**Background**

A small furniture maker sells to homes and guest houses whose bathroom walls are tiled or rented and can't be drilled. Its customers ask for a toilet paper stand: a freestanding holder that stands on the floor beside the toilet, with one roll ready for use and spares within reach. It joins a range in a plain industrial style with a reclaimed look.

**Goals**

- Hold one roll in use, with its centre 650 to 800 mm above the floor, so that a seated person reaches it easily.
- Store two spare rolls at least 40 mm above the floor, clear of mopping water. A seated person takes them from the front.
- Let the user change the roll without tools, about once a week. The roll must not work its way off when paper is pulled sideways.
- Stay upright, even without spares, under a level pull of 4 N at the roll in any direction. It must also stay upright under 20 N pressed down on the outermost point of whatever carries the roll.

**Constraints**

- Paper: rolls 100 to 120 mm across and up to 115 mm wide, on card cores with a 40 mm bore.
- Room beside the toilet: 380 mm wide and 270 mm deep, paper included.
- Mass: 6.5 kg at most without paper, so that one person can move it to clean the floor.
- Surroundings: damp air, splashes, and tiled floors that must not be scratched.
- Volume: 500 a year.
- Cost: 45 dollars or less to make, with no more than 1,000 dollars of special tooling.

# The design

**Tipping comes before strength**

1. **Load cases.** I hang the roll about 725 mm up, near the middle of the permitted band. The top of a 120 mm roll is then at 785 mm, and a 4 N pull there gives 4 × 0.785 = 3.1 N m at the floor. The 20 N hand load acts 187 mm from the upright, at the end of the arm: 20 × 0.187 = 3.7 N m. These are small loads for metal but serious ones for a light, tall stand.

**A frame without tooling**

2. **Screwed pipe and stock fittings.** A welded tube frame needs a jig and weld cleaning, and a bent one needs bending tools. At 500 a year and 1,000 dollars of tooling, I choose steel pipe with bought malleable iron fittings. They need neither, and they suit the industrial style. The price is weight and 16 threaded joints.

3. **Half-inch pipe, 21.3 mm outside with a 2.8 mm wall.** The end cap must pass through a 40 mm core. A 3/4 inch cap is about 37 mm across, which leaves 1.5 mm a side in a card tube that is seldom round. The 1/2 inch cap is 31 mm across and leaves 4.5 mm. Strength is ample. If the rear leg alone took both loads, with both bending it sideways, its foot would see 3.7 + 2.9 = 6.6 N m. The thread root, about 18.4 mm over a 15.7 mm bore, has a section modulus of 287 mm³, so the stress is 23 MPa against a yield of 235 MPa.

**Two spares behind three legs**

4. **A cage, not a spindle.** A spindle for two spares uses fewer fittings, but the lower roll must be lifted some 200 mm to clear it, by someone seated and reaching down. Three legs let rolls come out forwards. A fourth leg would add a flange and more fittings, and would be one more foot to level.

5. **Crossbar from 51 mm nipples.** The front legs stand 171.6 mm apart and leave 150.3 mm between them, so a 120 mm roll passes with about 15 mm a side. Nipples of 38 mm would leave 2.15 mm a side. Half a turn more on both elbows cuts that to 1.2 mm, and threads that place a foot only within a few millimetres can close the rest. The flange hubs leave 142 mm and hold nothing back. A 120 mm spare overlaps the front flange plates by only about 5 mm, and one under about 105 mm can't reach all three plates, so a spare may lean by their 5 mm. How the smaller ones stand has to be tried; the model has only 120 mm spares.

6. **Legs 305 mm long.** Two 115 mm wide spares standing on the flange plates reach 284 mm above the floor. The crossbar's underside is at 359 mm, which leaves 75 mm for a hand.

7. **Mast at the rear.** The front tee's three ports are taken by the two nipples and the link. The rear tee, with its run upright, takes the link, the rear leg and the mast, so no four-way fitting is needed. A 325 mm mast puts the arm's axis at 734 mm. The core hangs on the pipe, so the roll's centre is 9 mm lower.

**Keeping the roll on, and letting it off**

8. **A plain arm with a cap.** The core turns directly on the pipe; one roll a week doesn't justify a bearing or a spring. The core will wear the paint off, so the arm is stainless pipe. The elbow's band and the cap's band stand 4.85 mm above the pipe and stop the roll at both ends. To change it, the user lifts it by that much and draws it over the cap. The 157 mm arm has 135 mm free, 20 mm more than the widest roll. A stock stainless nipple of 152 mm would leave 15 mm and is the fallback if it proves cheaper.

9. **Taper threads, locked above the cage.** The 1/2-14 NPT threads wedge after about 11 mm, so each fitting can be aimed within its last turn. A forward pull on the arm tightens the mast's threads, but a backward push loosens them, and a knock or a roll drawn over the cap can turn the arm's. Threadlocker therefore goes into both ends of the mast and of the arm. Below that, the screwed-down flanges stop all turning.

**A base that is thick rather than wide**

10. **Oak plank, 300 × 260 × 46 mm.** A steel plate of the same 2.4 kg would be 4 mm thick and hold the spares only 12 mm above the floor. A 30 mm plank gives 38 mm, still short. With 3 mm pads and 5 mm flange plates, 46 mm gives 54 mm. A groove in the front edge and a notch in the right end are there for the reclaimed look.

11. **Footprint.** The plank weighs 2.4 kg, the pipes 1.58 m × 1.28 kg/m = 2.0 kg, and the fittings and screws about 1.3 kg: 5.7 kg, or 56 N. The centre of mass lies about 6 mm behind the middle and the pad centres 115 mm, so the weight resists backward tipping with 56 × 0.109 = 6.1 N m. A plank 225 mm deep would resist with 4.8 N m and pass the 4 N pull too. But the empty stand would then tip at about 6.5 N at the arm instead of 8.3 N, and the roll in use would overhang the plank's back by 13 mm and keep it off the wall. That is worth the extra 0.3 kg of oak.

12. **Pilot holes drilled through the frame.** Taper threads place each foot only within a few millimetres, and countersunk screws allow no play. So the finished frame is the drilling jig. The 5 × 30 mm screws enter the oak by 26 mm and stop 20 mm short of its underside. They are stainless, because damp oak attacks plain steel.

**Making**

- Legs, mast and arm (2,500 a year): sawn from welded pipe, then faced, chamfered and threaded on a lathe. One end program serves all lengths; the arms, in stainless pipe, run as a batch of their own at a lower speed.
- Base: crosscut from a planed plank, routed, sanded, stained, stamped on top in white ink with the warning given under the weak spots, and sealed on all faces.
- Frame: sprayed satin black after assembly, because about 7 mm of thread shows at each joint.
- Bought: three flanges, three elbows, two tees, the cap, two 2 inch nipples, the 3 inch link, twelve screws and four adhesive pads.

**Assembly**

1. Degrease the threads. Screw the nipples and front elbows to the front tee, then add the link and the rear tee.
2. Add the legs and flanges. Level the flanges on a flat plate; one turn moves a foot 1.8 mm. Each leg ends 3 mm above its flange's back, which leaves room to adjust.
3. Add the mast, top elbow, arm and cap with threadlocker, and aim the arm to the right. Paint the frame.
4. Stick the pads under the base, clamp the frame on, drill twelve 3.5 mm pilots and drive the screws.

The pipework forms no closed loop until it meets the wood, so it needs no union.

**Check against the brief**

- Roll centre 650 to 800 mm: met, 725 mm.
- Spares 40 mm above the floor: met, 54 mm, or 49 mm where a roll slips off a flange plate.
- Spares taken from the front: met, about 15 mm a side at 120 mm, which a few millimetres of thread tolerance can't use up. How smaller spares stand is to be tried.
- Roll changed without tools: met, the 31 mm cap passes the 40 mm core. Drawing a roll off takes up to 115 mm beyond the arm's end, where the room leaves 43 mm, so unless that end faces the toilet, the stand must first be pulled forward and turned.
- Roll stays on under a sideways pull: to be tested; the step is 4.85 mm.
- 4 N level pull: met, 3.1 against 6.1 N m in the worst direction, backwards.
- 20 N on the arm's end: met. It acts 52 mm outside the right-hand pad centres, 1.0 against 7.3 N m.
- Roll sizes on the arm: met, 135 mm free and a 31 mm cap in a 40 mm core.
- Room: met, 337 × 260 mm with paper, of 380 × 270 mm.
- Mass: met, about 5.7 kg of 6.5 kg.
- Damp: met on the arm, the rest to be tested. The core will wear the paint on the arm and bare mild steel would rust there, so it is stainless pipe, which costs more.
- Floor not scratched: rubber pads, to be tested.
- Cost: not costed; quotes must be set against the 45 dollars before release. Stock fittings, stock nipples and a single pipe-end program serve it, and the rubber stamp for the warning is the only special tooling, well within 1,000 dollars.

Weak spots, all still open:

- About 56 × 0.109 / 0.734 = 8.3 N at the arm tips the empty stand backwards, onto a child perhaps. A toddler can pull harder, and the 0.8 kg that the mass limit leaves for ballast would add only about 1 N. So the plank's top is to carry a warning, not in the model yet, left of the rear leg where the spares don't hide it: "Keep small children away. This stand tips over when pulled." That doesn't prevent the fall, so the furniture maker must be asked whether to keep the stand out of homes with small children or to allow more mass and depth.
- Any spare can slide out forwards. An unhookable cord across the front legs at each roll would hold it, and has to be added unless the furniture maker agrees to do without.
- The screws spread 149 mm across the grain, and the oak's movement there strains the frame. How much has to be worked out; if it is too much for the screws, the rear flange needs slotted holes and flat-seated screws.

design.py (build123d, millimetres) builds the pieces and their assembly, and ends with product, the parts list, where each made piece names the folder of its shop programs. Its other words: bodies: what moves as one, the first standing still; joins: how the copies of a body hold; joints: a tree, each at 0 in the pose drawn; loose: taken away before the rest moves; stops: copies that meet at the end of a range; order: each copy with the way it comes from, and how far; show: about six seconds of the product at work; slack: loose by nature, but captive; carries: the load of its use; yearly: how many are made in a year; spec: the ratings, loads, sizes and flows of such a product.

FILE: design.py
"""Freestanding toilet paper stand: black 1/2 inch pipe and stock malleable fittings on a stained plank."""
from math import radians, tan

from build123d import *


# Pipe. Every joint is 1/2-14 NPT (ASME B1.20.1): both threads are cut with a 1:16 taper and wedge tight.
# They are drawn and listed as plain cylinders
PIPE_D = 21.3
PIPE_WALL = 2.8
PITCH = 25.4 / 14
PIPE_THREAD = 18
PIPE_CHAMFER = 1.5
ENGAGE = 11  # the standard's hand-tight length and a turn and a half with the wrench
PIPES = {"Leg": 305, "Nipple": 51, "Link": 76, "Mast": 325, "Arm": 157}
STOCK_NIPPLES = {"Nipple": "2", "Link": "3"}  # bought ready threaded, by their length in inches; the long pipes are cut and threaded in house

# Elbow, tee and cap: bought, ASME B16.3 class 150
TO_FACE, BODY_D = 28.4, 27
BAND_D, BAND_W, BAND_R, BAND_BLEND = 31, 6, 1.2, 1.5
BEND_R = 17
BRANCH_STEP, CROTCH_R = 0.25, 3  # the branch is a little thinner than the run, so that the blend goes all round
MOUTH_CHAMFER = 0.7
SOCKET_THREAD, CAVITY_D = 14, 21  # the female thread, and the cored room behind it
CAP_L, CAP_DOME, CAP_CROWN_R = 24, 1, 6
CAP_HOLLOW, HOLLOW_R = 20, 3
RIBS, RIB_D, RIB_TOP, RIB_LEAN, RIB_L, RIB_ANGLE = 4, 7, 15.2, 3, 21, 25

# Floor flange: bought, threaded right through
FLANGE_D, FLANGE_T, FLANGE_EDGE_R = 77, 5, 2
HUB_D, HUB_H, HUB_ROOT_R, DRAFT = 28, SOCKET_THREAD, 2, 4
BOLT_CIRCLE, HOLES, HOLE_ANGLE, COUNTERSINK_D = 54, 4, 45, 12
HOLE_D = 7

# Base
BASE_L, BASE_W, BASE_T, BASE_CORNER_R, BASE_EDGE_R = 300, 260, 46, 3, 2
GROOVE_W, GROOVE_Z = 15, 18
GROOVE_DEPTH = 14
NOTCH_W, NOTCH_DEPTH = 25, 22
# Taper threads place a foot only within a few millimetres, so the pilots are drilled through the flanges of the finished frame.
PILOT_D, PILOT_DEPTH = 3.5, 30
FRONT_Y = -45

# Screws, pads and paper
SCREW_D, SCREW_HEAD, RECESS_L, RECESS_W, RECESS_DEPTH = 5, 10, 5, 1.2, 2
SCREW_L, SCREW_POINT = 30, 6
PAD_D, PAD_TIP_D, PAD_H, PAD_INSET = 20, 16.8, 3, 15
ROLL_D, ROLL_W, CORE_D = 120, 102, 40  # the largest ordinary roll, which passes between the front legs; all three are this full
SHEET_L, SHEET_T = 58, 0.4
ROLL_X, SPARE_Y = 99, -14

# Places
SEAT = TO_FACE - ENGAGE  # from a fitting's centre to the end of its pipe
SPAN = {name: length + 2 * SEAT for name, length in PIPES.items()}
REAR_Y = FRONT_Y + SPAN["Link"]
FEET = [(-SPAN["Nipple"], FRONT_Y), (SPAN["Nipple"], FRONT_Y), (0, REAR_Y)]
BASE_Z = PAD_H + BASE_T
LEG_Z = BASE_Z + HUB_H - ENGAGE
CAGE_Z = LEG_Z + PIPES["Leg"] + SEAT
ARM_Z = CAGE_Z + SPAN["Mast"]
CAP_X = SEAT + PIPES["Arm"] - ENGAGE
ROLL_Z = ARM_Z - (CORE_D - PIPE_D) / 2
ROLL_DRIFT = [TO_FACE - (ROLL_X - ROLL_W / 2), CAP_X - (ROLL_X + ROLL_W / 2)]  # to the elbow's band and to the cap's
SPARE_Z = BASE_Z + FLANGE_T
FLANGE_HOLES = [place.position for place in PolarLocations(BOLT_CIRCLE / 2, HOLES, HOLE_ANGLE)]
SCREWS = [(x + hole.X, y + hole.Y) for x, y in FEET for hole in FLANGE_HOLES]

# A mouth is a plane on the fitting's face, with z pointing into the fitting.
ELBOW_MOUTHS = [Plane((TO_FACE, 0, 0), z_dir=(-1, 0, 0)), Plane((0, TO_FACE, 0), z_dir=(0, -1, 0))]
TEE_MOUTHS = [*ELBOW_MOUTHS, Plane((-TO_FACE, 0, 0), z_dir=(1, 0, 0))]
CAP_MOUTH = Plane.YZ
HUB_MOUTH = Plane((0, 0, HUB_H), z_dir=(0, 0, -1))
FITTINGS = {"Flange": ("floor flange", [HUB_MOUTH]), "Elbow": ("90 degree elbow", ELBOW_MOUTHS), "Tee": ("tee", TEE_MOUTHS), "Cap": ("cap", [CAP_MOUTH])}
LEFT, RIGHT, FRONT, BACK, BELOW, ABOVE = (-1, 0, 0), (1, 0, 0), (0, -1, 0), (0, 1, 0), (0, 0, -1), (0, 0, 1)
UPRIGHT = (Align.CENTER, Align.CENTER, Align.MIN)

# Materials and finishes
IRON = "malleable iron"
STEEL = "mild steel S235"
STAINLESS = "stainless steel 304"  # also for the arm, where the core wears the paint off
BLACK = "#28282a paint"  # satin black, sprayed over the whole frame against bathroom damp
WOOD, STAIN = "oak", "teak"
# Tissue and card core are one solid
ROLL = {"bought": f"toilet paper roll {ROLL_D} x {ROLL_W}", "grams": 140, "prop": True, "material": "paper", "finish": "white paper", "inside": "#8a6a4a paper"}


def turned(*points):
    """A solid of revolution about z, from (radius, z) points."""
    with BuildPart() as solid:
        with BuildSketch(Plane.XZ):
            Polygon(*points, align=None)
        revolve(axis=Axis.Z)
    return solid.part


def band():
    """The bead round a fitting's mouth."""
    with BuildPart() as bead:
        with BuildSketch(Plane.XZ) as section:
            back = BAND_W + BAND_BLEND
            Polygon((0, 0), (BAND_D / 2, 0), (BAND_D / 2, BAND_W), (BODY_D / 2 - 1, back), (0, back), align=None)
            fillet(section.vertices().group_by(Axis.X)[-1], BAND_R)
        revolve(axis=Axis.Z)
    return bead.part


def socket():
    """The room of a 1/2-14 NPT female thread, with its lead-in."""
    r = PIPE_D / 2
    return turned((0, 0), (r + MOUTH_CHAMFER, 0), (r, MOUTH_CHAMFER), (r, SOCKET_THREAD), (0, SOCKET_THREAD))


def elbow_run(d):
    """A round section of diameter d, led through the elbow: its body or its cavity."""
    with BuildPart() as run:
        with BuildLine():
            FilletPolyline((TO_FACE, 0), (0, 0), (0, TO_FACE), radius=BEND_R)
        with BuildSketch(ELBOW_MOUTHS[0]):
            Circle(d / 2)
        sweep()
    return run.part


def tee_run(d):
    """A run of diameter d with a branch blended in: the tee's body or its cavity."""
    with BuildPart() as run:
        with BuildSketch(Plane.YZ):
            Circle(d / 2)
        extrude(amount=TO_FACE, both=True)
        with BuildSketch(Plane.ZX):
            Circle(d / 2 - BRANCH_STEP)
        extrude(amount=TO_FACE)
        fillet(run.edges(Select.NEW), CROTCH_R)
    return run.part


def fitting(body, cavity, mouths):
    """A hollow casting with a band and a thread at each mouth."""
    with BuildPart() as casting:
        add(body)
        with Locations(*mouths):
            add(band())
            add(socket(), mode=Mode.SUBTRACT)
        add(cavity, mode=Mode.SUBTRACT)
    return casting.part


def rib():
    """One of the cap's ribs, on which the wrench bites."""
    with BuildPart() as ridge:
        with BuildSketch(Plane.XZ) as section:
            Rectangle(RIB_D / 2, RIB_L, align=Align.MIN)
            fillet(section.vertices().group_by(Axis.X)[-1].sort_by(Axis.Y)[-1], RIB_D / 2 - 0.5)
        revolve(axis=Axis.Z)
    return Pos(RIB_TOP - RIB_D / 2, 0, BAND_R) * Rot(Y=-RIB_LEAN) * ridge.part


def cap_body():
    with BuildPart() as body:
        with BuildSketch() as section:
            shoulder = (CAP_L - CAP_DOME, BODY_D / 2)
            with BuildLine():
                Polyline((CAP_L, 0), (0, 0), (0, BODY_D / 2), shoulder)
                TangentArc((CAP_L, 0), shoulder, tangent=(0, 1))
            make_face()
            fillet(section.vertices().sort_by_distance(shoulder)[0], CAP_CROWN_R)
        revolve(axis=Axis.X)
        with Locations(CAP_MOUTH), PolarLocations(0, RIBS):
            add(rib())
    return body.part


def cap_hollow():
    with BuildPart() as hollow:
        with BuildSketch(CAP_MOUTH):
            Circle(CAVITY_D / 2)
        extrude(amount=CAP_HOLLOW)
        fillet(hollow.edges().sort_by(Axis.X)[-1], HOLLOW_R)
    return hollow.part


def make_elbow():
    return fitting(elbow_run(BODY_D), elbow_run(CAVITY_D), ELBOW_MOUTHS)


def make_tee():
    return fitting(tee_run(BODY_D), tee_run(CAVITY_D), TEE_MOUTHS)


def make_cap():
    return fitting(cap_body(), cap_hollow(), [CAP_MOUTH])


def make_flange():
    with BuildPart() as flange:
        with BuildSketch(Plane.XZ) as section:
            slope = tan(radians(DRAFT))
            rim = (FLANGE_D / 2 - FLANGE_T * slope, FLANGE_T)
            root = (HUB_D / 2 + (HUB_H - FLANGE_T) * slope, FLANGE_T)
            Polygon((0, 0), (FLANGE_D / 2, 0), rim, root, (HUB_D / 2, HUB_H), (0, HUB_H), align=None)
            fillet(section.vertices().sort_by_distance(rim)[0], FLANGE_EDGE_R)
            fillet(section.vertices().sort_by_distance(root)[0], HUB_ROOT_R)
        revolve(axis=Axis.Z)
        with Locations(HUB_MOUTH):
            add(socket(), mode=Mode.SUBTRACT)
        with Locations((0, 0, FLANGE_T)), Locations(*FLANGE_HOLES):
            CounterSinkHole(HOLE_D / 2, COUNTERSINK_D / 2, counter_sink_angle=90)
    return flange.part


def make_pipe(length):
    """A length of pipe along z, with a 1/2-14 NPT male thread on each end."""
    with BuildPart() as pipe:
        Cylinder(PIPE_D / 2, length, align=UPRIGHT)
        chamfer(pipe.edges().filter_by(GeomType.CIRCLE), PIPE_CHAMFER)
        Hole(PIPE_D / 2 - PIPE_WALL)
    return pipe.part


def base_outline():
    with BuildSketch() as outline:
        Rectangle(BASE_L, BASE_W)
        with Locations((BASE_L / 2, 0)):
            SlotOverall(2 * NOTCH_DEPTH, NOTCH_W, mode=Mode.SUBTRACT)
        columns = outline.vertices().group_by(Axis.X)
        fillet(columns[0] + columns[-1], BASE_CORNER_R)
    return outline.face()


def make_base():
    """The plank; its grain runs along x."""
    with BuildPart() as base:
        extrude(base_outline(), amount=BASE_T)
        levels = base.edges().group_by(Axis.Z)
        fillet(levels[0] + levels[-1], BASE_EDGE_R)
        with Locations((0, -BASE_W / 2, GROOVE_Z)):
            Box(BASE_L, 2 * GROOVE_DEPTH, GROOVE_W, align=UPRIGHT, mode=Mode.SUBTRACT)
        with Locations((0, 0, BASE_T)), Locations(*SCREWS):
            Hole(PILOT_D / 2, PILOT_DEPTH)
    return base.part


def make_screw():
    r, head = SCREW_D / 2, SCREW_HEAD / 2
    with BuildPart() as screw:
        add(turned((0, 0), (0, -SCREW_L), (r, SCREW_POINT - SCREW_L), (r, r - head), (head, 0)))
        with BuildSketch():
            Rectangle(RECESS_L, RECESS_W)
            Rectangle(RECESS_W, RECESS_L)
        extrude(amount=-RECESS_DEPTH, mode=Mode.SUBTRACT)
    return screw.part


def make_pad():
    return turned((0, 0), (0, -PAD_H), (PAD_TIP_D / 2, -PAD_H), (PAD_D / 2, 0))


def make_roll(sheet=0):
    """A paper roll along z; sheet is the length of its loose end."""
    with BuildPart() as roll:
        with BuildSketch():
            Circle(ROLL_D / 2)
            if sheet:
                with Locations((0, -ROLL_D / 2)):
                    Rectangle(sheet, SHEET_T, align=Align.MIN)
            Circle(CORE_D / 2, mode=Mode.SUBTRACT)
        extrude(amount=ROLL_W)
    return roll.part


def copies(name, count):
    return [f"{name}-{k + 1}" for k in range(count)]


def put(names, way, travel=20):
    return {"put": names, "from": way, "travel": travel}


def threads(mouths, male, depth):
    return [{"male": male, "d": PIPE_D, "pitch": PITCH, "from": m.origin, "to": m.origin + m.z_dir * depth} for m in mouths]


def pipe_entry(name, length):
    source = {"bought": f"black steel pipe nipple, schedule 40, 1/2 NPT x {STOCK_NIPPLES[name]} in"} if name in STOCK_NIPPLES else {"folder": name.lower()}
    return {**source, "material": STAINLESS if name == "Arm" else STEEL, "finish": BLACK, "threads": threads([Plane.XY, -Plane.XY.offset(length)], True, PIPE_THREAD)}


if __name__ == "__main__":
    base, flange, elbow, tee, cap = make_base(), make_flange(), make_elbow(), make_tee(), make_cap()
    leg, nipple, link, mast, arm = map(make_pipe, PIPES.values())
    screw, pad, roll, spare = make_screw(), make_pad(), make_roll(SHEET_L), make_roll()
    screw_z = BASE_Z + FLANGE_T - (COUNTERSINK_D - SCREW_HEAD) / 2
    corners = GridLocations(BASE_L - 2 * PAD_INSET, BASE_W - 2 * PAD_INSET, 2, 2)
    assembly = Compound(children=[
        Pos(0, 0, PAD_H) * base,  # Base-1
        *[Pos(0, 0, PAD_H) * corner * pad for corner in corners],  # Pad
        *[Pos(x, y, BASE_Z) * flange for x, y in FEET],  # Flange
        *[Pos(x, y, screw_z) * screw for x, y in SCREWS],  # Screw
        *[Pos(x, y, LEG_Z) * leg for x, y in FEET],  # Leg
        Pos(*FEET[0], CAGE_Z) * Rot(X=-90) * elbow,  # Elbow-1
        Pos(*FEET[1], CAGE_Z) * Rot(Z=180) * Rot(X=-90) * elbow,  # Elbow-2
        *[Pos(side * SEAT, FRONT_Y, CAGE_Z) * Rot(Y=side * 90) * nipple for side in (-1, 1)],  # Nipple
        Pos(0, FRONT_Y, CAGE_Z) * tee,  # Tee-1
        Pos(0, FRONT_Y + SEAT, CAGE_Z) * Rot(X=-90) * link,  # Link-1
        Pos(0, REAR_Y, CAGE_Z) * Rot(Z=180) * Rot(Y=90) * tee,  # Tee-2
        Pos(0, REAR_Y, CAGE_Z + SEAT) * mast,  # Mast-1
        Pos(0, REAR_Y, ARM_Z) * Rot(X=-90) * elbow,  # Elbow-3
        Pos(SEAT, REAR_Y, ARM_Z) * Rot(Y=90) * arm,  # Arm-1
        Pos(CAP_X, REAR_Y, ARM_Z) * Rot(X=-RIB_ANGLE) * cap,  # Cap-1
        Pos(ROLL_X - ROLL_W / 2, REAR_Y, ROLL_Z) * Rot(Y=90) * roll,  # Paper roll-1
        *[Pos(0, SPARE_Y, SPARE_Z + k * ROLL_W) * spare for k in range(2)],  # Spare roll
    ])

product = {
    "name": "Pipe toilet paper stand",
    "yearly": 500,
    "pieces": {
        "Base": {"folder": "base", "material": WOOD, "finish": STAIN},
        **{name: {"bought": f"black malleable {kind}, class 150, 1/2 NPT", "material": IRON, "finish": BLACK, "threads": threads(mouths, False, SOCKET_THREAD)}
           for name, (kind, mouths) in FITTINGS.items()},
        **{name: pipe_entry(name, length) for name, length in PIPES.items()},
        "Screw": {"bought": f"WOOD {SCREW_D}x{SCREW_L}", "material": STAINLESS, "finish": "blackened steel"},  # damp oak attacks plain steel
        "Pad": {"bought": f"FOOT {PAD_D}x{PAD_H}"},
        "Paper roll": ROLL,
        "Spare roll": ROLL,
    },
    "bodies": {"stand": ["Base-1"], "roll": ["Paper roll-1"], "spare": ["Spare roll-2"]},
    "joins": [
        *[[pad, "Base-1", "glue"] for pad in copies("Pad", 4)],  # self-adhesive
        # Threadlocker in the four wedged threads above the cage, which the plank can't keep from turning
        *[["Elbow-3", pipe, "glue"] for pipe in ("Mast-1", "Arm-1")], ["Tee-2", "Mast-1", "glue"], ["Cap-1", "Arm-1", "glue"],
        *[["Spare roll-1", flange, "rests"] for flange in copies("Flange", 3)]],
    "joints": [
        {"name": "roll", "type": "turn-slide", "on": "stand", "moves": "roll", "at": [ROLL_X, REAR_Y, ROLL_Z], "axis": RIGHT, "range": ROLL_DRIFT, "slack": True},
        {"name": "take spare", "type": "slide", "on": "stand", "moves": "spare", "at": [0, SPARE_Y, SPARE_Z + ROLL_W], "axis": FRONT, "range": [0, 150], "loose": True}],
    "stops": [{"joint": "roll.slide", "at": at, "between": ["Paper roll-1", stop]} for at, stop in zip(ROLL_DRIFT, ("Elbow-3", "Cap-1"))],
    "order": [
        {"group": "frame", "steps": [  # screwed together, levelled and painted before it meets the wood
            {"put": ["Tee-1"]},
            put(["Nipple-1"], LEFT), put(["Nipple-2"], RIGHT), put(["Elbow-1"], LEFT), put(["Elbow-2"], RIGHT),
            put(["Link-1"], BACK), put(["Tee-2"], BACK),
            put(copies("Leg", 3), BELOW), put(copies("Flange", 3), BELOW),
            put(["Mast-1"], ABOVE), put(["Elbow-3"], ABOVE), put(["Arm-1"], RIGHT), put(["Cap-1"], RIGHT)]},
        {"put": ["Base-1"]}, put(copies("Pad", 4), BELOW),
        put(["@frame"], ABOVE),  # clamped to the plank, it is the jig for its own pilot holes
        put(copies("Screw", len(SCREWS)), ABOVE, 40),
        put(["Spare roll-1"], FRONT, 150), put(["Spare roll-2"], FRONT, 150),
        {"put": ["Paper roll-1"], "path": [[0, 0, ARM_Z - ROLL_Z], [PIPES["Arm"], 0, 0]]},
    ],
    "show": [{"move": {"roll.turn": 720}, "seconds": 3}, {"move": {"roll.slide": ROLL_DRIFT[1]}, "seconds": 0.5}, {"move": {"roll.slide": 0}, "seconds": 0.5},
             {"move": {"take spare": 150}, "seconds": 1}, {"move": {"take spare": 0}, "seconds": 1}],
    "carries": [{"on": ["Arm-1"], "newtons": 20}],  # a roll and a hand laid on it
    "spec": {"size": [None, None, 785], "grams": 6200,  # with the three rolls
             "loads": [{"on": "Arm-1", "newtons": 4, "way": FRONT, "at": [ROLL_X, REAR_Y, ARM_Z]}]},  # tearing off a sheet
}
